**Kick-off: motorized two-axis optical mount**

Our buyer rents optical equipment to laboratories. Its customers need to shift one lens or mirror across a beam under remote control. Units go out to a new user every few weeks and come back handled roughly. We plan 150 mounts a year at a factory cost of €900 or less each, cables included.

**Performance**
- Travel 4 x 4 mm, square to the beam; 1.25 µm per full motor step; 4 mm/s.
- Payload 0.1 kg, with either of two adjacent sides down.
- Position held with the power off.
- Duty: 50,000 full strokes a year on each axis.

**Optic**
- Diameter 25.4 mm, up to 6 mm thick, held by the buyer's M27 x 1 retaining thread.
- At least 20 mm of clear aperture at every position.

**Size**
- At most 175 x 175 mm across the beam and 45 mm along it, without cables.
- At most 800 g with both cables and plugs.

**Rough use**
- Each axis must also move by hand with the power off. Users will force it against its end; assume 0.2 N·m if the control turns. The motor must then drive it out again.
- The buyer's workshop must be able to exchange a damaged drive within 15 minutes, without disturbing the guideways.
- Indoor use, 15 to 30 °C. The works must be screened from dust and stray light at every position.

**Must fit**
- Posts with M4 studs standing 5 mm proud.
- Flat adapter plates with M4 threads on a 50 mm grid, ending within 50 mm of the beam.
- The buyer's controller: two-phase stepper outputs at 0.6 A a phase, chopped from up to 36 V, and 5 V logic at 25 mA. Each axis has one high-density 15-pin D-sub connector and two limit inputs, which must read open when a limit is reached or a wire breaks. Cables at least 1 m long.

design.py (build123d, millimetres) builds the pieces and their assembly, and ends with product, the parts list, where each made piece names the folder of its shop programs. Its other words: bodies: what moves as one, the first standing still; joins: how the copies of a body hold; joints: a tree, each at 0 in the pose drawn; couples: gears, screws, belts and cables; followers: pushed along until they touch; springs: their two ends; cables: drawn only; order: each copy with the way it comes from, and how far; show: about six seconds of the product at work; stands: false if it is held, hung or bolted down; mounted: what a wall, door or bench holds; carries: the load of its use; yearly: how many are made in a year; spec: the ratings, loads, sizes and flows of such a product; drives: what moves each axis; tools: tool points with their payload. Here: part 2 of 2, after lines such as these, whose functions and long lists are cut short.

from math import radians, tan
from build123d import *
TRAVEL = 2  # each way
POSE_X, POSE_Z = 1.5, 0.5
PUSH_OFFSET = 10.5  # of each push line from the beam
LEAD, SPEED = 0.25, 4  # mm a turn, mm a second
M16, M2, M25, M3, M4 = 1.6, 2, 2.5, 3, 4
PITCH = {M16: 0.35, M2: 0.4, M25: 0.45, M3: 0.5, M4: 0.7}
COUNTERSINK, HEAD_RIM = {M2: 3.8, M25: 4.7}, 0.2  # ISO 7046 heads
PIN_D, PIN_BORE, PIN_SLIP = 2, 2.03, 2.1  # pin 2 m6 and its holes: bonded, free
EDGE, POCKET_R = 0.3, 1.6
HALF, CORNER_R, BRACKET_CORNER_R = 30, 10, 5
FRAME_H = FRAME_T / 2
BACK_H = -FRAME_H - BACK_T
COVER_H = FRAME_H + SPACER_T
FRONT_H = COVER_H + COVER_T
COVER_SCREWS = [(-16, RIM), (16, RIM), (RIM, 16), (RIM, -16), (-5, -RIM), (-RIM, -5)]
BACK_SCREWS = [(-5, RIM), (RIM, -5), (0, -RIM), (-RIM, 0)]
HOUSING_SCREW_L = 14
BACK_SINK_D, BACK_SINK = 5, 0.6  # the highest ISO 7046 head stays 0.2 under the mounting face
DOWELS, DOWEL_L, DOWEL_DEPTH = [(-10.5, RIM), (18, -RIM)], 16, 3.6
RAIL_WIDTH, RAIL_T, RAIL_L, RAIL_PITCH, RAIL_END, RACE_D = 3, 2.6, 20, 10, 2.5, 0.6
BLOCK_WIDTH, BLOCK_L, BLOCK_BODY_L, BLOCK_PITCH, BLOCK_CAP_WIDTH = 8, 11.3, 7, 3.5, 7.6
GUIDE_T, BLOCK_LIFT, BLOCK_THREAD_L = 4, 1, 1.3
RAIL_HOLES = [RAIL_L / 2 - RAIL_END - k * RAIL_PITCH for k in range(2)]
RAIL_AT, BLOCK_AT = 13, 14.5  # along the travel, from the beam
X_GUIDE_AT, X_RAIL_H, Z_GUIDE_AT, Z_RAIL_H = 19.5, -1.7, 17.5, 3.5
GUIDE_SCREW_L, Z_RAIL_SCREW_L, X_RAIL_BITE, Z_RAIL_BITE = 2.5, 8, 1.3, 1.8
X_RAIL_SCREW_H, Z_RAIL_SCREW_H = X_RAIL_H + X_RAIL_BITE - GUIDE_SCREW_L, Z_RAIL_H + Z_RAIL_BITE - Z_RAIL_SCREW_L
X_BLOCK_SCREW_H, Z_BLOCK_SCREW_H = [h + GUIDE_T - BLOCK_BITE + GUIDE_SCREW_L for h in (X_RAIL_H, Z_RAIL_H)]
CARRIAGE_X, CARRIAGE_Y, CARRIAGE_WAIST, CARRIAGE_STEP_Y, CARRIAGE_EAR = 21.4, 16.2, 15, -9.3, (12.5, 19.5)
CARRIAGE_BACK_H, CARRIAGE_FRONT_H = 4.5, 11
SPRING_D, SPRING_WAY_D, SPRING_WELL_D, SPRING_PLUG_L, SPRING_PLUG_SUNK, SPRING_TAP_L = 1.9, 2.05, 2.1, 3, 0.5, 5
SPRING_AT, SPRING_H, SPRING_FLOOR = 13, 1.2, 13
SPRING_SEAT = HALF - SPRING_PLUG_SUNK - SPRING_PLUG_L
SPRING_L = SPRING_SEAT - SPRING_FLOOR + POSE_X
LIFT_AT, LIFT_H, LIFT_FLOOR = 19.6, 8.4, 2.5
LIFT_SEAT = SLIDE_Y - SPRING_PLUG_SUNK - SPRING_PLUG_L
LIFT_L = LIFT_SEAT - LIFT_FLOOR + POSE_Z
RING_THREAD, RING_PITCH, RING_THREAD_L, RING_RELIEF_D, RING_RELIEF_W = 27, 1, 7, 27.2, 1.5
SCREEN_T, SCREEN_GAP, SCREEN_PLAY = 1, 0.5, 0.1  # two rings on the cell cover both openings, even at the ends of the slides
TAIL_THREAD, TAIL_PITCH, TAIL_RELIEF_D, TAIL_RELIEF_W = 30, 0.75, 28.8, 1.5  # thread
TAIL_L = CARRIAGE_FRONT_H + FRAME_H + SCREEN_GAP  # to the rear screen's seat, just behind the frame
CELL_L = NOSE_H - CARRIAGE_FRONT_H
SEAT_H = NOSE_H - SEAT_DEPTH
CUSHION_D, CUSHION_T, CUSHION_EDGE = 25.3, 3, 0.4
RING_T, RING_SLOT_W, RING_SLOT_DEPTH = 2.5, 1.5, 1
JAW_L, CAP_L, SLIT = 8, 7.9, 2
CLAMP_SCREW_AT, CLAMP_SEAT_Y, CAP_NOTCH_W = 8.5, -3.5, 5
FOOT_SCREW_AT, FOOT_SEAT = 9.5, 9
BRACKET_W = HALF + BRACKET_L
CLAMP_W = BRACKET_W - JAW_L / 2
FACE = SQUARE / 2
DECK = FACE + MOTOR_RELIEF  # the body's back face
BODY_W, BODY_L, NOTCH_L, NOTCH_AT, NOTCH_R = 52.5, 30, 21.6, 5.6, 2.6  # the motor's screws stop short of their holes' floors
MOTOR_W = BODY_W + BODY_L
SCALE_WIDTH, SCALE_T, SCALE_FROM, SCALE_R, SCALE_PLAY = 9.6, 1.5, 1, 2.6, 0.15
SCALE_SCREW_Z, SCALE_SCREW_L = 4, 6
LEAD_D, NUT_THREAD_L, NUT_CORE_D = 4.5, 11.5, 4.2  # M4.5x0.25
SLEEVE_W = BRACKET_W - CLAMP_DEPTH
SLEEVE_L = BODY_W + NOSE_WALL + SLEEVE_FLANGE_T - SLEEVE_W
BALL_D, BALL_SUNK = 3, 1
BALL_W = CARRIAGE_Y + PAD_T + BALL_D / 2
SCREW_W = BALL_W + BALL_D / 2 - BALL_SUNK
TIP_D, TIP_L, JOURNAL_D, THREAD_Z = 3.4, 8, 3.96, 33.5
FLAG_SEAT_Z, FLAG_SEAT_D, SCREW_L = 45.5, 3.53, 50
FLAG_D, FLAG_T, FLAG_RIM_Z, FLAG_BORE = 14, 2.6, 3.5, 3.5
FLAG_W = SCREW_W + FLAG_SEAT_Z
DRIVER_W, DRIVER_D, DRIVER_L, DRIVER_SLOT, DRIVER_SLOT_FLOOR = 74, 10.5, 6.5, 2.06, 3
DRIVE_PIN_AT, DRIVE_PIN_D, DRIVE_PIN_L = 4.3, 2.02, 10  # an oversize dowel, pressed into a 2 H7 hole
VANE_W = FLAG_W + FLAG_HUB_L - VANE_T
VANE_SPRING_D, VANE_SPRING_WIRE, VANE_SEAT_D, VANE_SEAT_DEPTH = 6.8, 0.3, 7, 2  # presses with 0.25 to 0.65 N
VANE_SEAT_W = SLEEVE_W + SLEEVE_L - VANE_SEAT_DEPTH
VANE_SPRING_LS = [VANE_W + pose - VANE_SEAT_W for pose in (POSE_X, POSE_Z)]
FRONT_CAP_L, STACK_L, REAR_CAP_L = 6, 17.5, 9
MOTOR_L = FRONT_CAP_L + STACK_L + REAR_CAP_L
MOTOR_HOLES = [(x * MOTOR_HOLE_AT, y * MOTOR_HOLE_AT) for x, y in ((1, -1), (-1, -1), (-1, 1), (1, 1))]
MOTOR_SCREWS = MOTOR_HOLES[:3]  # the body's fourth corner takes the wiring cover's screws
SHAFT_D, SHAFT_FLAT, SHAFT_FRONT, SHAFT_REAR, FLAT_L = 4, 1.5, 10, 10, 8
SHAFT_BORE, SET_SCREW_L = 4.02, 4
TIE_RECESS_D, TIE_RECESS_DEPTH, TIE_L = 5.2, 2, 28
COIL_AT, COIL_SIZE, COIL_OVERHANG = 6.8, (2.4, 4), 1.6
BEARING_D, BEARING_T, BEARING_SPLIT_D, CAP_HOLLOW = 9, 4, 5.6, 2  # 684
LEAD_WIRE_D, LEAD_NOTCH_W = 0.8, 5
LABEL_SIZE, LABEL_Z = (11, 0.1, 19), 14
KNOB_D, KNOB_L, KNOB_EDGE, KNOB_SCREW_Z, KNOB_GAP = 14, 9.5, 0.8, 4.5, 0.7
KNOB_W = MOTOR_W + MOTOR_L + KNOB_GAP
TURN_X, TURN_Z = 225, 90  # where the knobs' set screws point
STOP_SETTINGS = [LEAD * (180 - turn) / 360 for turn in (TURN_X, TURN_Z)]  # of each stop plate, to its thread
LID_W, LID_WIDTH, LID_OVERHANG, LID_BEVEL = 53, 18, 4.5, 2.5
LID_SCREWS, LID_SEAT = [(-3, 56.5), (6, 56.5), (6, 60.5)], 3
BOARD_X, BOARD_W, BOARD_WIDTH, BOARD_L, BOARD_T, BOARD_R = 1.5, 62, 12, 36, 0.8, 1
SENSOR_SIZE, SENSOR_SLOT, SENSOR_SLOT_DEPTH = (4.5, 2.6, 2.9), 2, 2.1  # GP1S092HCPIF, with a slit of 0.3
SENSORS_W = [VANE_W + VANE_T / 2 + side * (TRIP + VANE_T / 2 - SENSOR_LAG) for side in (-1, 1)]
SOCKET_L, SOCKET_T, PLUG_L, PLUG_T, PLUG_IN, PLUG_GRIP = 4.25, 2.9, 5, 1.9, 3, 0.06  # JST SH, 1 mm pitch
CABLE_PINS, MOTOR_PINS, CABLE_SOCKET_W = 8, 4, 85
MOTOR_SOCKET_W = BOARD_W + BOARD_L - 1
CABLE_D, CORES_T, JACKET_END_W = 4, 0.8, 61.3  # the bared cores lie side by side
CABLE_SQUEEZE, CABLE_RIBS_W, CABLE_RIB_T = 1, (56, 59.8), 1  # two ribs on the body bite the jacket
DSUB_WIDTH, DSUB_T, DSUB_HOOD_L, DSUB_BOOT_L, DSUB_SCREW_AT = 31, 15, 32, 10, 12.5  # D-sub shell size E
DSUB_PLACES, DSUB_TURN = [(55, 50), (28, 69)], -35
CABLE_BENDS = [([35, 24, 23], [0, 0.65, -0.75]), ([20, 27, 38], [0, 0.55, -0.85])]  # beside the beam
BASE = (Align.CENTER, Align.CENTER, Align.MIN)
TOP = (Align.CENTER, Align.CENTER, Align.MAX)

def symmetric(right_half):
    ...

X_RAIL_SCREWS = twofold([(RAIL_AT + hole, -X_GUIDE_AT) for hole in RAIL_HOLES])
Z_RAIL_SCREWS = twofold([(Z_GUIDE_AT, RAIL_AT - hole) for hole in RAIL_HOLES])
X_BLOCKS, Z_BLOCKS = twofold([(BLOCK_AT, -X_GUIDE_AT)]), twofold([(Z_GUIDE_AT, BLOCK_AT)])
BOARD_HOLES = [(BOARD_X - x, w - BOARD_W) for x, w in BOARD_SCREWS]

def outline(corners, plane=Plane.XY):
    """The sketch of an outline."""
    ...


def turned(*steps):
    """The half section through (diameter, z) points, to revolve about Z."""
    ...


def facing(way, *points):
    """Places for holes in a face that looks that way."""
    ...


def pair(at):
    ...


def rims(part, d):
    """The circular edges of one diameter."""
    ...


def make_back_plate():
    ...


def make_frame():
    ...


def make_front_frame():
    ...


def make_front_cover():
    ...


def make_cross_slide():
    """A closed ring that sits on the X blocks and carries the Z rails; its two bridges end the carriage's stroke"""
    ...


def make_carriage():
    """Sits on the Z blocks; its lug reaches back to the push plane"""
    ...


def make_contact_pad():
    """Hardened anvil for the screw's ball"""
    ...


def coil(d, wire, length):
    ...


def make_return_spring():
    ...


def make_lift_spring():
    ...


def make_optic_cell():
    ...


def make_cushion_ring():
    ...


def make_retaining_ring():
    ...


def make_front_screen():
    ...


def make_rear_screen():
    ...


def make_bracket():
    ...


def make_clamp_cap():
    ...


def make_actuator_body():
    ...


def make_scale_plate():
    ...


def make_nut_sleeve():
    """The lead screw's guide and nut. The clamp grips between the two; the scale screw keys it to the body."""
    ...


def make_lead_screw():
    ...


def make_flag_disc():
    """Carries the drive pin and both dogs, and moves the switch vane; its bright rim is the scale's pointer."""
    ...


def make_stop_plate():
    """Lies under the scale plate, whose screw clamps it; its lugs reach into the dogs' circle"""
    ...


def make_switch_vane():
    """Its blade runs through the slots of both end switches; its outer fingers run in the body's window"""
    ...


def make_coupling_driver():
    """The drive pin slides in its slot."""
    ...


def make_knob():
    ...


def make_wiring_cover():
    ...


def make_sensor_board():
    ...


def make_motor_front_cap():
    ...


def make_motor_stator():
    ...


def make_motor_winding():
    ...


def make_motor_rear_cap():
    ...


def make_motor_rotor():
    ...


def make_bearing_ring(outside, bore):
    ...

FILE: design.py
def cross_recess(width, top):
    """The two wings of a cross recess, as sketches to extrude both ways."""
    wing = [(-width / 6, top - width / 2, 0), (width / 6, top - width / 2, 0), (width / 2, top, 0), (-width / 2, top, 0)]
    return [outline(wing, plane) for plane in (Plane.XZ, Plane.YZ)]


def make_pan_screw(length):
    head_d, head_t = 4, 1.6  # ISO 7045 M2
    with BuildPart() as screw:
        Cylinder(head_d / 2, head_t, align=BASE)
        fillet(screw.edges().sort_by(Axis.Z)[-1], head_t / 2)
        Cylinder(M2 / 2, length, align=TOP)
        for wing in cross_recess(M2, head_t):
            extrude(wing, M2 / 8, both=True, mode=Mode.SUBTRACT)
    return screw.part


def make_motor_label():
    with BuildPart() as label:
        with Locations((0, -FACE - LABEL_SIZE[1] / 2, LABEL_Z)):
            Box(*LABEL_SIZE)
    return label.part


# ---- Other bought parts
def make_countersunk_screw(d, length):
    head, tip = COUNTERSINK[d], HEAD_RIM - length
    with BuildPart() as screw:
        revolve(turned((0, tip), (d, tip), (d, (d - head) / 2), (head, 0), (head - 2 * HEAD_RIM, HEAD_RIM), (0, HEAD_RIM)), Axis.Z)
        chamfer(screw.edges().sort_by(Axis.Z)[0], d / 10)
        for wing in cross_recess(1.1 * d, HEAD_RIM):
            extrude(wing, d / 8, both=True, mode=Mode.SUBTRACT)
    return screw.part


def make_cap_screw(d, length):
    head, key = {M16: (3, 1.5), M2: (3.8, 1.5), M25: (4.5, 2)}[d]
    with BuildPart() as screw:
        Cylinder(head / 2, d, align=BASE)
        Cylinder(d / 2, length, align=TOP)
        chamfer([screw.edges().sort_by(Axis.Z)[end] for end in (0, -1)], d / 10)
        with BuildSketch(Plane.XY.offset(d)):
            RegularPolygon(key / 2, 6, major_radius=False)
        extrude(amount=-0.55 * d, mode=Mode.SUBTRACT)
    return screw.part


def make_set_screw(length):
    with BuildPart() as screw:
        Cylinder(M25 / 2, length, align=TOP)
        chamfer(screw.edges().sort_by(Axis.Z)[0], EDGE)
        with BuildSketch():
            RegularPolygon(0.65, 6, major_radius=False)
        extrude(amount=-1.5, mode=Mode.SUBTRACT)
    return screw.part


def make_pin(d, length):
    with BuildPart() as pin:
        Cylinder(d / 2, length, align=BASE)
        chamfer(rims(pin, d), d / 10)
    return pin.part


def make_guide_rail():
    with BuildPart() as rail:
        with BuildSketch(Plane.YZ):
            Rectangle(RAIL_WIDTH, RAIL_T, align=(Align.CENTER, Align.MIN))
            with Locations(*[(y, (BLOCK_LIFT + RAIL_T) / 2) for y in pair(RAIL_WIDTH / 2)]):
                Circle(RACE_D / 2, mode=Mode.SUBTRACT)
        extrude(amount=RAIL_L / 2, both=True)
        with Locations(*[(x, 0) for x in RAIL_HOLES]):
            Hole(M16 / 2)
    return rail.part


def make_guide_block():
    """Its origin is on the rail's underside; the balls are not drawn"""
    with BuildPart() as block:
        with Locations((0, 0, GUIDE_T)):
            Box(BLOCK_BODY_L, BLOCK_WIDTH, GUIDE_T - BLOCK_LIFT, align=TOP)
        with Locations((0, 0, BLOCK_LIFT)):
            Box(BLOCK_L, BLOCK_CAP_WIDTH, GUIDE_T - BLOCK_LIFT - 0.2, align=BASE)
        Box(BLOCK_L, RAIL_WIDTH + 0.1, GUIDE_T - BLOCK_THREAD_L, align=BASE, mode=Mode.SUBTRACT)
        with GridLocations(BLOCK_PITCH, 0, 2, 1):
            Hole(M16 / 2)
    return block.part


def make_vane_spring(length):
    return coil(VANE_SPRING_D, VANE_SPRING_WIRE, length)


def make_tip_ball():
    with BuildPart() as ball:
        Sphere(BALL_D / 2)
    return ball.part


def make_end_switch():
    with BuildPart() as sensor:
        Box(*SENSOR_SIZE, align=TOP)
        with Locations((0, 0, -SENSOR_SIZE[2])):
            Box(SENSOR_SLOT, SENSOR_SIZE[1], SENSOR_SLOT_DEPTH, align=BASE, mode=Mode.SUBTRACT)
    return sensor.part


def make_socket(pins):
    """Side-entry header; its mouth is at y = 0 and looks toward -Y."""
    with BuildPart() as socket:
        with Locations((0, SOCKET_L / 2, SOCKET_T / 2)):
            Box(pins + 2, SOCKET_L, SOCKET_T)
        with Locations((0, 0, SOCKET_T / 2)):
            Box(pins + 1, 2 * PLUG_IN, PLUG_T, mode=Mode.SUBTRACT)
    return socket.part


def make_plug(pins):
    with BuildPart() as plug:
        with Locations((0, PLUG_IN - PLUG_L / 2, SOCKET_T / 2)):
            Box(pins + 1 + PLUG_GRIP, PLUG_L, PLUG_T)
    return plug.part


def make_dsub_plug():
    """Hooded 15-pin male plug; the cable enters at the origin and the pins point to +Y."""
    front = DSUB_BOOT_L + DSUB_HOOD_L
    hood = symmetric([(6, DSUB_BOOT_L, 2), (DSUB_WIDTH / 2, front - 14, 3), (DSUB_WIDTH / 2, front, 0)])
    face = Plane.XZ.offset(-front)
    with BuildPart() as plug:
        extrude(outline(hood), DSUB_T / 2, both=True)
        chamfer(plug.edges().filter_by(Plane.XY), 1)
        with facing((0, 1, 0), (0, 0, 0)):
            Cone(3, 4.5, DSUB_BOOT_L, align=BASE)
        extrude(outline(symmetric([(7.4, -4.6, 2.6), (9, 4.6, 2.6)]), face), -6)
        extrude(outline(symmetric([(7, -4.2, 2.2), (8.5, 4.2, 2.2)]), face), -6, mode=Mode.SUBTRACT)
        with BuildSketch(face):
            with Locations((-0.6, -2), (0.6, 0), (-0.6, 2)):
                with GridLocations(2.29, 0, 5, 1):
                    Circle(0.38)
            with GridLocations(2 * DSUB_SCREW_AT, 0, 2, 1):
                Circle(1.4)
        extrude(amount=-5)
    return plug.part


# ---- Places; the first copy of each actuator piece drives X, the second Z
HOUSING = Location((0, 0, HALF), (90, 0, 0))
SLIDE = HOUSING * Pos(POSE_X, 0)
CELL = SLIDE * Pos(0, POSE_Z)
ACTUATORS = [Location((0, 0, HALF + PUSH_OFFSET), (0, 90, 0)), Location((PUSH_OFFSET, 0, HALF))]
MOTORS = [a * Pos(Z=MOTOR_W) for a in ACTUATORS]
ROTORS = [a * Rot(Z=turn) for a, turn in zip(ACTUATORS, (TURN_X, TURN_Z))]
SCREWS = [r * Pos(Z=pose) for r, pose in zip(ROTORS, (POSE_X, POSE_Z))]
VANES = [a * Pos(Z=VANE_W + pose) for a, pose in zip(ACTUATORS, (POSE_X, POSE_Z))]
SCALES = [a * Location((0, SCALE_T - FACE, BODY_W), (90, 0, 0)) for a in ACTUATORS]
BOARDS = [a * Plane((BOARD_X, DECK, BOARD_W), (-1, 0, 0), (0, 1, 0)).location for a in ACTUATORS]
CABLE_SOCKETS = [b * Pos(0, CABLE_SOCKET_W - BOARD_W, BOARD_T) for b in BOARDS]
MOTOR_SOCKETS = [b * Location((BOARD_X, MOTOR_SOCKET_W - BOARD_W, BOARD_T), 180) for b in BOARDS]
BEARINGS = [m * Pos(Z=z) for m in MOTORS for z in (FRONT_CAP_L - CAP_HOLLOW - BEARING_T, FRONT_CAP_L + STACK_L + CAP_HOLLOW)]
DSUBS = [Location((x, y, DSUB_T / 2), DSUB_TURN) for x, y in DSUB_PLACES]
TO_X, TO_Y, TO_FRONT, FLIP = Rot(Y=90), Rot(X=-90), Rot(X=90), Rot(X=180)
CORNERS = [Rot(Z=0), Rot(Z=180)]
SPRINGS = [HOUSING * Pos(-SPRING_SEAT, y, SPRING_H) * TO_X for y in pair(SPRING_AT)]
LIFT = SLIDE * Pos(LIFT_AT, -LIFT_SEAT, LIFT_H) * TO_Y
VANE_SPRINGS = [a * Pos(Z=VANE_SEAT_W) for a in ACTUATORS]
GUIDE_SCREWS = ([HOUSING * Pos(x, y, X_RAIL_SCREW_H) * FLIP for x, y in X_RAIL_SCREWS]
                + [CELL * Pos(x, y + step, Z_BLOCK_SCREW_H) for x, y in Z_BLOCKS for step in pair(BLOCK_PITCH / 2)]
                + [SLIDE * Pos(x + step, y, X_BLOCK_SCREW_H) for x, y in X_BLOCKS for step in pair(BLOCK_PITCH / 2)])

if __name__ == "__main__":
    pad, spring, cushion = make_contact_pad(), make_return_spring(), make_cushion_ring()
    bracket, cap, body, scale_plate = make_bracket(), make_clamp_cap(), make_actuator_body(), make_scale_plate()
    sleeve, lead_screw, ball, flag = make_nut_sleeve(), make_lead_screw(), make_tip_ball(), make_flag_disc()
    driver, knob, lid, board = make_coupling_driver(), make_knob(), make_wiring_cover(), make_sensor_board()
    front_cap, stator, winding, rear_cap = make_motor_front_cap(), make_motor_stator(), make_motor_winding(), make_motor_rear_cap()
    rotor, tie_screw, label = make_motor_rotor(), make_pan_screw(TIE_L), make_motor_label()
    outer_ring, inner_ring = make_bearing_ring(BEARING_D, BEARING_SPLIT_D + 0.1), make_bearing_ring(BEARING_SPLIT_D, SHAFT_D)
    rail, block, stop_plate, vane = make_guide_rail(), make_guide_block(), make_stop_plate(), make_switch_vane()
    guide_screw, z_rail_screw = make_cap_screw(M16, GUIDE_SCREW_L), make_cap_screw(M16, Z_RAIL_SCREW_L)
    dowel, drive_pin, spring_plug = make_pin(PIN_D, DOWEL_L), make_pin(DRIVE_PIN_D, DRIVE_PIN_L), make_set_screw(SPRING_PLUG_L)
    housing_screw, scale_screw = make_countersunk_screw(M25, HOUSING_SCREW_L), make_countersunk_screw(M2, SCALE_SCREW_L)
    foot_screw, clamp_screw, set_screw = make_cap_screw(M25, 14), make_cap_screw(M25, 10), make_set_screw(SET_SCREW_L)
    motor_screw, lid_screw, board_screw = make_pan_screw(10), make_cap_screw(M2, 6), make_cap_screw(M2, 4)
    end_switch, dsub = make_end_switch(), make_dsub_plug()
    cable_socket, motor_socket = make_socket(CABLE_PINS), make_socket(MOTOR_PINS)
    cable_plug, motor_plug = make_plug(CABLE_PINS), make_plug(MOTOR_PINS)

    assembly = Compound(children=[
        HOUSING * make_frame(),  # Frame-1
        HOUSING * Pos(Z=BACK_H) * make_back_plate(),  # Back plate-1
        HOUSING * Pos(Z=FRAME_H) * make_front_frame(),  # Front frame-1
        HOUSING * Pos(Z=COVER_H) * make_front_cover(),  # Front cover-1
        *[HOUSING * Pos(x, y, FRONT_H) * housing_screw for x, y in COVER_SCREWS],  # Cover screw
        *[HOUSING * Pos(x, y, BACK_H + BACK_SINK) * FLIP * housing_screw for x, y in BACK_SCREWS],  # Back screw
        *[HOUSING * Pos(x, y, -DOWEL_L / 2) * dowel for x, y in DOWELS],  # Housing dowel
        *[HOUSING * c * Pos(RAIL_AT, -X_GUIDE_AT, X_RAIL_H) * rail for c in CORNERS],  # X rail
        *[SLIDE * Pos(x, y, X_RAIL_H) * block for x, y in X_BLOCKS],  # X block
        *[SLIDE * c * Location((Z_GUIDE_AT, RAIL_AT, Z_RAIL_H), -90) * rail for c in CORNERS],  # Z rail
        *[CELL * Location((x, y, Z_RAIL_H), -90) * block for x, y in Z_BLOCKS],  # Z block
        *[place * guide_screw for place in GUIDE_SCREWS],  # Guide screw
        *[SLIDE * Pos(x, y, Z_RAIL_SCREW_H) * FLIP * z_rail_screw for x, y in Z_RAIL_SCREWS],  # Z rail screw
        *[place * spring for place in SPRINGS],  # Return spring
        LIFT * make_lift_spring(),  # Lift spring-1
        *[place * Pos(Z=-SPRING_PLUG_L) * FLIP * spring_plug for place in (*SPRINGS, LIFT)],  # Spring plug
        SLIDE * make_cross_slide(),  # Cross slide-1
        SLIDE * Pos(CARRIAGE_Y, PUSH_OFFSET) * TO_X * pad,  # Contact pad-1
        CELL * make_carriage(),  # Carriage-1
        CELL * Pos(PUSH_OFFSET, CARRIAGE_Y) * TO_Y * pad,  # Contact pad-2
        CELL * Pos(Z=CARRIAGE_FRONT_H) * make_optic_cell(),  # Optic cell-1
        CELL * Pos(Z=FRONT_H + SCREEN_GAP) * make_front_screen(),  # Front screen-1
        CELL * Pos(Z=CARRIAGE_FRONT_H - TAIL_L - SCREEN_T) * make_rear_screen(),  # Rear screen-1
        *[CELL * Pos(Z=SEAT_H + k * CUSHION_T) * cushion for k in range(2)],  # Cushion ring
        CELL * Location((0, 0, SEAT_H + 2 * CUSHION_T), 100) * make_retaining_ring(),  # Retaining ring-1
        *[a * Pos(Z=HALF) * bracket for a in ACTUATORS],  # Bracket
        *[a * Pos(x, 0, HALF + FOOT_SEAT) * foot_screw for a in ACTUATORS for x in pair(FOOT_SCREW_AT)],  # Bracket screw
        *[a * Pos(Z=BRACKET_W - CAP_L) * cap for a in ACTUATORS],  # Clamp cap
        *[a * Pos(x, CLAMP_SEAT_Y, CLAMP_W) * TO_FRONT * clamp_screw for a in ACTUATORS for x in pair(CLAMP_SCREW_AT)],  # Clamp screw
        *[a * Pos(Z=BODY_W) * body for a in ACTUATORS],  # Actuator body
        *[a * Pos(Z=SLEEVE_W) * sleeve for a in ACTUATORS],  # Nut sleeve
        *[place * Pos(Y=setting) * stop_plate for place, setting in zip(SCALES, STOP_SETTINGS)],  # Stop plate
        *[place * scale_plate for place in SCALES],  # Scale plate
        *[a * Pos(0, -FACE, BODY_W + SCALE_SCREW_Z) * TO_FRONT * scale_screw for a in ACTUATORS],  # Scale screw
        *[s * Pos(Z=SCREW_W) * lead_screw for s in SCREWS],  # Lead screw
        *[s * Pos(Z=BALL_W) * ball for s in SCREWS],  # Tip ball
        *[s * Pos(Z=FLAG_W) * flag for s in SCREWS],  # Flag disc
        *[s * Pos(0, DRIVE_PIN_AT, FLAG_W + FLAG_RIM_Z) * drive_pin for s in SCREWS],  # Drive pin
        *[place * vane for place in VANES],  # Switch vane
        VANE_SPRINGS[0] * make_vane_spring(VANE_SPRING_LS[0]),  # X vane spring-1
        VANE_SPRINGS[1] * make_vane_spring(VANE_SPRING_LS[1]),  # Z vane spring-1
        *[r * Pos(Z=DRIVER_W) * driver for r in ROTORS],  # Coupling driver
        *[r * Pos(SHAFT_FLAT + SET_SCREW_L, 0, DRIVER_W + DRIVER_L / 2) * TO_X * set_screw for r in ROTORS],  # Driver set screw
        *[r * Pos(Z=KNOB_W) * knob for r in ROTORS],  # Knob
        *[r * Pos(SHAFT_FLAT + SET_SCREW_L, 0, KNOB_W + KNOB_SCREW_Z) * TO_X * set_screw for r in ROTORS],  # Knob set screw
        *[r * Pos(Z=MOTOR_W) * rotor for r in ROTORS],  # Motor rotor
        *[m * front_cap for m in MOTORS],  # Motor front cap
        *[m * stator for m in MOTORS],  # Motor stator
        *[m * winding for m in MOTORS],  # Motor winding
        *[m * rear_cap for m in MOTORS],  # Motor rear cap
        *[place * outer_ring for place in BEARINGS],  # Motor bearing outer
        *[place * inner_ring for place in BEARINGS],  # Motor bearing inner
        *[m * Pos(x, y, MOTOR_L - TIE_RECESS_DEPTH) * tie_screw for m in MOTORS for x, y in MOTOR_HOLES],  # Motor tie screw
        *[m * Rot(Z=turn) * label for m, turn in zip(MOTORS, (0, 90))],  # Motor label
        *[a * Pos(x, y, BODY_W + NOTCH_L) * FLIP * motor_screw for a in ACTUATORS for x, y in MOTOR_SCREWS],  # Motor screw
        *[b * board for b in BOARDS],  # Sensor board
        *[b * Pos(x, y, BOARD_T) * board_screw for b in BOARDS for x, y in BOARD_HOLES],  # Board screw
        *[b * Pos(BOARD_X, w - BOARD_W) * end_switch for b in BOARDS for w in SENSORS_W],  # End switch
        *[place * cable_socket for place in CABLE_SOCKETS],  # Cable socket
        *[place * cable_plug for place in CABLE_SOCKETS],  # Cable plug
        *[place * motor_socket for place in MOTOR_SOCKETS],  # Motor socket
        *[place * motor_plug for place in MOTOR_SOCKETS],  # Motor plug
        *[a * Pos(0, DECK, LID_W) * lid for a in ACTUATORS],  # Wiring cover
        *[a * Pos(x, DECK + LID_SEAT, w) * TO_Y * lid_screw for a in ACTUATORS for x, w in LID_SCREWS],  # Wiring cover screw
        *[place * dsub for place in DSUBS],  # D-sub plug
    ])


def spot(place, *point):
    return [round(v, 3) for v in (place * Pos(*point)).position]


def way(place, *direction):
    return [round(v, 4) for v in (place * Pos(*direction)).position - place.position]


def waypoint(place, point, direction):
    return ["housing", spot(place, *point), way(place, *direction)]


def copies(name, count, n=1):
    """The names of the nth set of so many copies."""
    return [f"{name}-{(n - 1) * count + k + 1}" for k in range(count)]


def actuator_joins(n):
    return [[f"Nut sleeve-{n}", f"Actuator body-{n}", "glue"],
            [f"Nut sleeve-{n}", f"Clamp cap-{n}", "clamp"],  # squeezed between the cap and the bracket's jaw
            [f"Tip ball-{n}", f"Lead screw-{n}", "glue"], [f"Flag disc-{n}", f"Lead screw-{n}", "press"],
            [f"Drive pin-{n}", f"Flag disc-{n}", "press"],
            [f"Driver set screw-{n}", f"Coupling driver-{n}", "glue"], [f"Knob set screw-{n}", f"Knob-{n}", "glue"],
            *[[part, f"Sensor board-{n}", "solder"]
              for part in (*copies("End switch", 2, n), f"Cable socket-{n}", f"Motor socket-{n}")],
            # The plugs hold by their friction ribs and pull out by hand
            [f"Cable plug-{n}", f"Cable socket-{n}", "press"], [f"Motor plug-{n}", f"Motor socket-{n}", "press"]]


def actuator_cables(n):
    a, dsub = ACTUATORS[n - 1], DSUBS[n - 1]
    plug_y, cable_y, down = DECK + BOARD_T + SOCKET_T / 2, DECK + CABLE_D / 2 - CABLE_SQUEEZE, (0, 0, -1)
    lead_w = MOTOR_W + MOTOR_L - REAR_CAP_L + CAP_HOLLOW / 2
    leads = [{"d": LEAD_WIRE_D, "finish": f"{colour} plastic", "through": [
        waypoint(a, (k - 1.5, COIL_AT + COIL_SIZE[0] / 2, lead_w), (0, 1, 0)),
        waypoint(a, (k - 1.5, FACE - 0.6, lead_w), (0, 1, 0)),
        waypoint(a, (k - 1.5, plug_y, lead_w - 3), down),
        waypoint(a, (k - 1.5, plug_y, MOTOR_SOCKET_W + PLUG_L - PLUG_IN), down)]}
        for k, colour in enumerate(("black", "green", "red", "blue"))]
    jacket_end = waypoint(a, (BOARD_X, cable_y, JACKET_END_W), down)
    outlet = waypoint(a, (BOARD_X, cable_y, LID_W - 1), down)
    cores = {"d": CORES_T, "finish": "grey plastic", "through": [
        waypoint(a, (BOARD_X, plug_y, CABLE_SOCKET_W - PLUG_L + PLUG_IN), down), waypoint(a, (BOARD_X, plug_y, VANE_W), down),
        waypoint(a, (BOARD_X, cable_y + CORES_T, JACKET_END_W), down), outlet]}
    cable = {"d": CABLE_D, "finish": "black rubber", "through": [
        jacket_end, outlet, ["housing", *CABLE_BENDS[n - 1]], waypoint(dsub, (0, 0, 0), (0, 1, 0))]}
    return [*leads, cores, cable]


def actuator_steps(n):
    """Builds one actuator aside and clamps it to the housing."""
    a = ACTUATORS[n - 1]
    outer, inner, front, back = way(a, 0, 0, 1), way(a, 0, 0, -1), way(a, 0, -1, 0), way(a, 0, 1, 0)
    flat = way(ROTORS[n - 1], 1, 0, 0)

    def put(name, side, travel, count=1):
        return {"put": copies(name, count, n), "from": side, "travel": travel}

    motor = [copy for name, (count, _, _) in MOTOR_PARTS.items() for copy in copies(name, count, n)]
    return [
        {"group": f"flag {n}", "steps": [{"put": [f"Flag disc-{n}"]}, put("Drive pin", outer, 15)]},
        {"group": f"screw {n}", "steps": [{"put": [f"Lead screw-{n}"]}, {"put": [f"@flag {n}"], "from": outer, "travel": 15},
                                          put("Tip ball", inner, 10)]},
        {"group": f"motor {n}", "steps": [
            {"put": motor}, put("Coupling driver", inner, 20), put("Driver set screw", flat, 15),
            put("Knob", outer, 20), put("Knob set screw", flat, 15)]},
        {"group": f"board {n}", "steps": [
            {"put": [f"Sensor board-{n}"]}, put("End switch", front, 10, 2),
            put("Cable socket", back, 10), put("Motor socket", back, 10)]},
        {"group": f"actuator {n}", "steps": [
            {"put": [f"Actuator body-{n}"]}, put("Nut sleeve", outer, 50),
            # The vane goes in above the free spring; running the screw in loads it.
            {"put": [f"{'XZ'[n - 1]} vane spring-1"], "from": outer, "travel": 30},
            {"put": [f"Switch vane-{n}"], "path": [[6 * v for v in outer], [20 * v for v in back]]},
            {"put": [f"@screw {n}"], "from": outer, "travel": 75},
            # With the screw one turn short of a stop, the lug is slid on to the dog, backed off 0.08 and clamped.
            put("Stop plate", front, 10), put("Scale plate", front, 10), put("Scale screw", front, 15),
            {"put": [f"@motor {n}"], "from": outer, "travel": 25}, put("Motor screw", inner, 40, 3),
            {"put": [f"@board {n}"], "from": back, "travel": 15}, put("Board screw", back, 15, 2),
            *[{"put": [f"{plug}-{n}"], "path": [[(PLUG_IN + 0.3) * v for v in side], [15 * v for v in back]]}
              for plug, side in (("Cable plug", inner), ("Motor plug", outer))],
            put("Wiring cover", back, 15),
            *[{"put": [screw], "from": back, "travel": 15} for screw in copies("Wiring cover screw", 3, n)]]},
        put("Bracket", outer, 20), put("Bracket screw", outer, 35, 2),
        {"put": [f"@actuator {n}"], "from": outer, "travel": 45},
        put("Clamp cap", front, 20), put("Clamp screw", front, 25, 2)]


AXES = {"x": 1, "z": 2}
FRONT, BACK = [0, -1, 0], [0, 1, 0]
RANGES = {"x": [-TRAVEL - POSE_X, TRAVEL - POSE_X], "z": [-TRAVEL - POSE_Z, TRAVEL - POSE_Z]}
ALUMINIUM, SHEET, BLACK = "aluminium 6061-T6", "aluminium 5052-H32", "black anodised"
BRASS, BRASS_SHEET, BRONZE, STEEL = "brass C360", "brass C260", "phosphor bronze", "free-cutting steel 11SMnPb30"
STAINLESS, PAD_STEEL = "stainless steel 303", "stainless steel 420"
MOTOR = "hybrid stepper motor NEMA 8, 20 mm square, 33 mm long at most, double shaft, 1.8 deg, 3.9 V 0.6 A, 0.018 N m"
GUIDE = "miniature linear ball guide size 3 (MGN3C), stainless, light preload, one block on a 20 mm rail"
VANE_SPRING = "compression spring 6.8 x 0.3, free length 12, 4 active coils, 0.075 N/mm"
MOTOR_PARTS = {  # count, finish, grams each: 60 g in all
    "Motor front cap": (1, "aluminium", 5), "Motor stator": (1, "blackened steel", 25), "Motor winding": (1, "copper", 5),
    "Motor rear cap": (1, "aluminium", 7), "Motor rotor": (1, "steel", 13), "Motor bearing outer": (2, "steel", 0.7),
    "Motor bearing inner": (2, "steel", 0.3), "Motor tie screw": (4, "blackened steel", 0.7),
    "Motor label": (1, "white plastic", 0.03)}


def made(name, material=ALUMINIUM, finish=BLACK, **more):
    return {name: {"folder": name.lower().replace(" ", "_"), "material": material, "finish": finish, **more}}


def thread(male, d, pitch, start, end, x=0, y=0):
    return {"male": male, "d": d, "pitch": pitch, "from": [x, y, start], "to": [x, y, end]}


def stainless(name, **more):
    return {"bought": name, "finish": "stainless steel", **more}


PIECES = {
    **made("Frame"), **made("Back plate"), **made("Front frame"), **made("Front cover", SHEET),
    **made("Cross slide", BRASS, "brass"),
    **made("Carriage", BRASS, "brass", threads=[thread(False, TAIL_THREAD, TAIL_PITCH, CARRIAGE_FRONT_H, CARRIAGE_BACK_H)]),
    **made("Contact pad", PAD_STEEL, "stainless steel"),
    **made("Return spring", "spring steel", "steel"), **made("Lift spring", "spring steel", "steel"),
    **made("Optic cell", threads=[thread(True, TAIL_THREAD, TAIL_PITCH, -TAIL_RELIEF_W, -TAIL_L),
                                  thread(False, RING_THREAD, RING_PITCH, CELL_L, CELL_L - RING_THREAD_L)]),
    **made("Front screen", SHEET), **made("Rear screen", SHEET),
    **made("Cushion ring", "PTFE", "white plastic"),
    **made("Retaining ring", threads=[thread(True, RING_THREAD, RING_PITCH, RING_T, 0)]),
    **made("Bracket"), **made("Clamp cap"), **made("Actuator body"), **made("Scale plate", SHEET),
    **made("Wiring cover"),
    **made("Nut sleeve", BRONZE, "bronze",
           threads=[thread(False, LEAD_D, LEAD, SLEEVE_L - VANE_SEAT_DEPTH, SLEEVE_L - VANE_SEAT_DEPTH - NUT_THREAD_L)]),
    **made("Lead screw", STAINLESS, "stainless steel", threads=[thread(True, LEAD_D, LEAD, THREAD_Z, FLAG_SEAT_Z)]),
    **made("Flag disc", STAINLESS, "stainless steel"),
    **made("Coupling driver", STEEL, "blackened steel"), **made("Stop plate", STEEL, "blackened steel"),
    **made("Switch vane", BRASS_SHEET, "brass"),
    **made("Knob", finish="aluminium"),
    **made("Sensor board", "FR4", "green plastic"),
    **{name: {"bought": MOTOR, "finish": finish, "grams": grams} for name, (_, finish, grams) in MOTOR_PARTS.items()},
    **{name: stainless("countersunk cross-recess screw ISO 7046 M2.5x14 A2", grams=0.6,
                       threads=[thread(True, M25, PITCH[M25], -1.5, HEAD_RIM - HOUSING_SCREW_L)])
       for name in ("Cover screw", "Back screw")},
    "Scale screw": stainless("countersunk cross-recess screw ISO 7046 M2x6 A2", grams=0.2,
                             threads=[thread(True, M2, PITCH[M2], -1.2, HEAD_RIM - SCALE_SCREW_L)]),
    "Bracket screw": {"bought": "ISO4762 M2.5x14 12.9", "finish": "blackened steel"},
    "Clamp screw": stainless("ISO4762 M2.5x10"),
    "Motor screw": stainless("ISO7045 M2x10"), "Wiring cover screw": stainless("ISO4762 M2x6"),
    "Board screw": stainless("ISO4762 M2x4"),
    "Driver set screw": stainless("ISO4026 M2.5x4"), "Knob set screw": stainless("ISO4026 M2.5x4"),
    "Housing dowel": stainless("ISO2338 2x16"), "Spring plug": {"bought": "ISO4026 M2.5x3", "finish": "blackened steel"},
    "Guide screw": stainless("ISO4762 M1.6x2.5"), "Z rail screw": stainless("ISO4762 M1.6x8"),
    "Drive pin": {"bought": "hardened oversize dowel pin 2.02 x 10, ground +0.005/0", "material": "hardened shaft steel",
                  "finish": "steel", "grams": 0.25},
    "Tip ball": {"bought": "BALL 3"},

    **{f"{axis} rail": stainless(GUIDE, grams=1, threads=[thread(False, M16, PITCH[M16], 0, RAIL_T, x) for x in RAIL_HOLES])
       for axis in "XZ"},
    **{f"{axis} block": stainless(GUIDE, grams=1, threads=[thread(False, M16, PITCH[M16], GUIDE_T, GUIDE_T - BLOCK_THREAD_L, x)
                                                           for x in pair(BLOCK_PITCH / 2)]) for axis in "XZ"},
    **{f"{axis} vane spring": {"bought": VANE_SPRING, "material": "spring steel", "finish": "steel", "grams": 0.07} for axis in "XZ"},
    "End switch": {"bought": "slotted photo-interrupter GP1S092HCPIF, 5 V 10 mA", "finish": "black plastic", "grams": 0.05},
    "Cable socket": {"bought": "JST SM08B-SRSS-TB socket, 50 V 1 A", "finish": "white plastic", "grams": 0.2},
    "Motor socket": {"bought": "JST SM04B-SRSS-TB socket, 50 V 1 A", "finish": "white plastic", "grams": 0.1},
    "Cable plug": {"bought": "JST SHR-08V-S keyed plug, 50 V 1 A", "finish": "white plastic", "grams": 0.1},
    "Motor plug": {"bought": "JST SHR-04V-S keyed plug, 50 V 1 A", "finish": "white plastic", "grams": 0.1},
    "D-sub plug": {"bought": "HD15 male D-sub plug in a die-cast zinc hood, on 1.2 m of screened 8-core cable, 50 V 1 A",
                   "finish": "dark grey paint", "grams": 95},  # about 60 g of plug and 35 g of cable, as one
}
PIECES["Motor front cap"]["threads"] = [thread(False, M2, PITCH[M2], 0, FRONT_CAP_L, x, y) for x, y in MOTOR_HOLES]

product = {
    "name": "Motorized two-axis translation optical mount",
    "yearly": 150,
    "pieces": PIECES,
    "bodies": {
        "housing": ["Frame-1"],
        "cross slide": ["Cross slide-1", "Contact pad-1", *copies("X block", 2), *copies("Guide screw", 4, 3),
                        *copies("Z rail", 2), *copies("Z rail screw", 4), "Spring plug-3"],
        "cell": ["Carriage-1", "Contact pad-2", *copies("Z block", 2), *copies("Guide screw", 4, 2),
                 "Optic cell-1", "Front screen-1", "Rear screen-1", *copies("Cushion ring", 2), "Retaining ring-1"],
        **{f"{axis} screw": [f"Lead screw-{n}", f"Tip ball-{n}", f"Flag disc-{n}", f"Drive pin-{n}"] for axis, n in AXES.items()},
        **{f"{axis} vane": [f"Switch vane-{n}", f"{axis.upper()} vane spring-1"] for axis, n in AXES.items()},
        **{f"{axis} rotor": [f"Motor rotor-{n}", *copies("Motor bearing inner", 2, n), f"Coupling driver-{n}",
                             f"Driver set screw-{n}", f"Knob-{n}", f"Knob set screw-{n}"]
           for axis, n in AXES.items()}},
    "joins": [
        *[[pin, "Frame-1", "glue"] for pin in copies("Housing dowel", 2)],
        *[[plug, "Frame-1", "glue"] for plug in copies("Spring plug", 2)], ["Spring plug-3", "Cross slide-1", "glue"],
        ["Contact pad-1", "Cross slide-1", "glue"], ["Contact pad-2", "Carriage-1", "glue"],
        ["Optic cell-1", "Carriage-1", "glue"],  # screwed home with removable thread locker
        ["Front screen-1", "Optic cell-1", "glue"], ["Rear screen-1", "Optic cell-1", "glue"],
        *actuator_joins(1), *actuator_joins(2)],
    # The ranges are the controller's; the end switches lie 0.3 mm beyond them and the dog stops 0.55 to 0.7
    "joints": [
        {"name": "x", "type": "slide", "on": "housing", "moves": "cross slide",
         "at": spot(SLIDE, *X_BLOCKS[0], X_RAIL_H + RAIL_T / 2), "axis": [1, 0, 0], "range": RANGES["x"]},
        {"name": "z", "type": "slide", "on": "cross slide", "moves": "cell",
         "at": spot(CELL, *Z_BLOCKS[0], Z_RAIL_H + RAIL_T / 2), "axis": [0, 0, 1], "range": RANGES["z"]},
        *[{"name": f"{axis} vane", "type": "slide", "on": "housing", "moves": f"{axis} vane",
           "at": spot(VANES[n - 1], 0, 0, 0), "axis": way(VANES[n - 1], 0, 0, 1), "range": RANGES[axis]} for axis, n in AXES.items()],
        *[{"name": f"{axis} screw", "type": "screw", "on": "housing", "moves": f"{axis} screw", "pitch": LEAD,
           "at": spot(ACTUATORS[n - 1], 0, 0, SLEEVE_W + SLEEVE_L - NUT_THREAD_L / 2), "axis": way(ACTUATORS[n - 1], 0, 0, 1),
           "range": [end * 360 / LEAD for end in RANGES[axis]]} for axis, n in AXES.items()],
        *[{"name": f"{axis} rotor", "type": "hinge", "on": "housing", "moves": f"{axis} rotor",
           "at": spot(MOTORS[n - 1], 0, 0, MOTOR_L / 2), "axis": way(MOTORS[n - 1], 0, 0, 1)} for axis, n in AXES.items()]],
    "couples": [{"follows": f"{axis} rotor", "drive": f"{axis} screw", "ratio": 1,
                 "between": [f"Coupling driver-{n}", f"Drive pin-{n}"]} for axis, n in AXES.items()],
    "followers": [
        *[{"joint": axis, "between": [f"Contact pad-{n}", f"Tip ball-{n}"], "toward": 1} for axis, n in AXES.items()],
        *[{"joint": f"{axis} vane", "between": [f"Switch vane-{n}", f"Flag disc-{n}"], "toward": 1} for axis, n in AXES.items()]],
    # Each motor turns its screw, and the springs keep the slide on the screw's ball: 200 steps move it 0.25 mm.
    # Threads, pads, drive pins, vane hubs and guides take a low-outgassing PFPE grease with PTFE (friction about 0.12).
    # The X springs' least 5.9 N return the slide upward with 0.1 kg even on a dry Z pad: 2.4 N of weight and 2.8 N of drag.
    "drives": [{"joint": f"{axis} screw", "by": [f"Motor stator-{n}", f"Motor rotor-{n}"],
                "rated": 0.01, "peak": 0.018, "speed": SPEED * 360 / LEAD} for axis, n in AXES.items()],
    "tools": [{"on": "Optic cell-1", "at": spot(CELL, 0, 0, SEAT_H + CUSHION_T), "payload_kg": 0.1}],
    "springs": [{"copy": copy, "from": [fixed, spot(place, 0, 0, 0)], "to": [moving, spot(place, 0, 0, length)]}
                for copy, place, length, fixed, moving in (
                    ("Return spring-1", SPRINGS[0], SPRING_L, "housing", "cross slide"),
                    ("Return spring-2", SPRINGS[1], SPRING_L, "housing", "cross slide"),
                    ("Lift spring-1", LIFT, LIFT_L, "cross slide", "cell"),
                    ("X vane spring-1", VANE_SPRINGS[0], VANE_SPRING_LS[0], "housing", "x vane"),
                    ("Z vane spring-1", VANE_SPRINGS[1], VANE_SPRING_LS[1], "housing", "z vane"))],
    # Each axis has its own 8-core cable from the external controller, through the HD15 plug to J1 on its sensor board.
    #   Phases A+, A-, B+, B-: the controller's chopper, 36 V at most, 0.6 A; J1 to J2, then four AWG28 leads to the winding.
    #   5 V and ground: the controller's logic rail, 25 mA at most, for both end switches and their Schmitt gates.
    #   Two limit signals: open collector to the controller's limit inputs; open when reached, unlit, unplugged or unpowered.
    # The mount has no brake, encoder, fan or stop button.
    "cables": actuator_cables(1) + actuator_cables(2),
    "order": [
        {"put": ["Frame-1"]},
        {"put": copies("Housing dowel", 2), "from": FRONT, "travel": 25},
        *[{"put": [f"X rail-{k}", f"X block-{k}"], "from": FRONT, "travel": 15} for k in (1, 2)],
        {"put": copies("Guide screw", 4), "from": BACK, "travel": 10},
        {"group": "carriage", "steps": [{"put": ["Carriage-1"]}, {"put": ["Contact pad-2"], "from": [0, 0, 1], "travel": 10}]},
        {"group": "slides", "steps": [
            {"put": ["Cross slide-1"]},
            {"put": ["Contact pad-1"], "from": [1, 0, 0], "travel": 15},
            *[{"put": [f"Z rail-{k}", f"Z block-{k}"], "from": FRONT, "travel": 15} for k in (1, 2)],
            {"put": copies("Z rail screw", 4), "from": BACK, "travel": 15},
            {"put": ["@carriage"], "from": FRONT, "travel": 20},
            {"put": copies("Guide screw", 4, 2), "from": FRONT, "travel": 10},
            {"put": ["Lift spring-1"], "from": [0, 0, -1], "travel": 30},
            {"put": ["Spring plug-3"], "from": [0, 0, -1], "travel": 10}]},
        {"put": ["@slides"], "from": FRONT, "travel": 25},
        {"put": copies("Guide screw", 4, 3), "from": FRONT, "travel": 15},
        {"put": copies("Return spring", 2), "from": [-1, 0, 0], "travel": 25},
        {"put": copies("Spring plug", 2), "from": [-1, 0, 0], "travel": 10},
        {"put": ["Optic cell-1"], "from": FRONT, "travel": 25},
        {"put": ["Rear screen-1"], "from": BACK, "travel": 15},
        {"put": ["Back plate-1"], "from": BACK, "travel": 15},
        {"put": copies("Back screw", 4), "from": BACK, "travel": 20},
        {"put": ["Front frame-1"], "from": FRONT, "travel": 25},
        {"put": ["Front cover-1"], "from": FRONT, "travel": 20},
        {"put": copies("Cover screw", 6), "from": FRONT, "travel": 30},
        {"put": ["Front screen-1"], "from": FRONT, "travel": 20},
        *actuator_steps(1), *actuator_steps(2),
        *[{"put": [ring], "from": FRONT, "travel": 20} for ring in (*copies("Cushion ring", 2), "Retaining ring-1")],
        {"put": copies("D-sub plug", 2), "from": BACK, "travel": 20}],  # each comes with its actuator's cable
    "show": [{"move": {"x screw": (x - POSE_X) * 360 / LEAD, "z screw": (z - POSE_Z) * 360 / LEAD}, "seconds": 1}
             for x, z in ((TRAVEL, TRAVEL), (-TRAVEL, TRAVEL), (-TRAVEL, -TRAVEL), (TRAVEL, -TRAVEL), (TRAVEL, TRAVEL), (0, 0))],
    "stands": False,
    "mounted": ["Frame-1"],  # on an M4 post in either free edge, or else by the ears of the back plate
    "carries": [{"on": ["Optic cell-1"], "newtons": 1}],
    "spec": {"grams": 800,
             "mates": [["Frame-1", "M4"], ["Optic cell-1", "M27x1"]],
             "work": [{"drive": f"{axis} screw", "by": "motor", "out": axis, "travel": 2 * TRAVEL, "newtons": 1, "rated": 10}
                      for axis in AXES]},
}
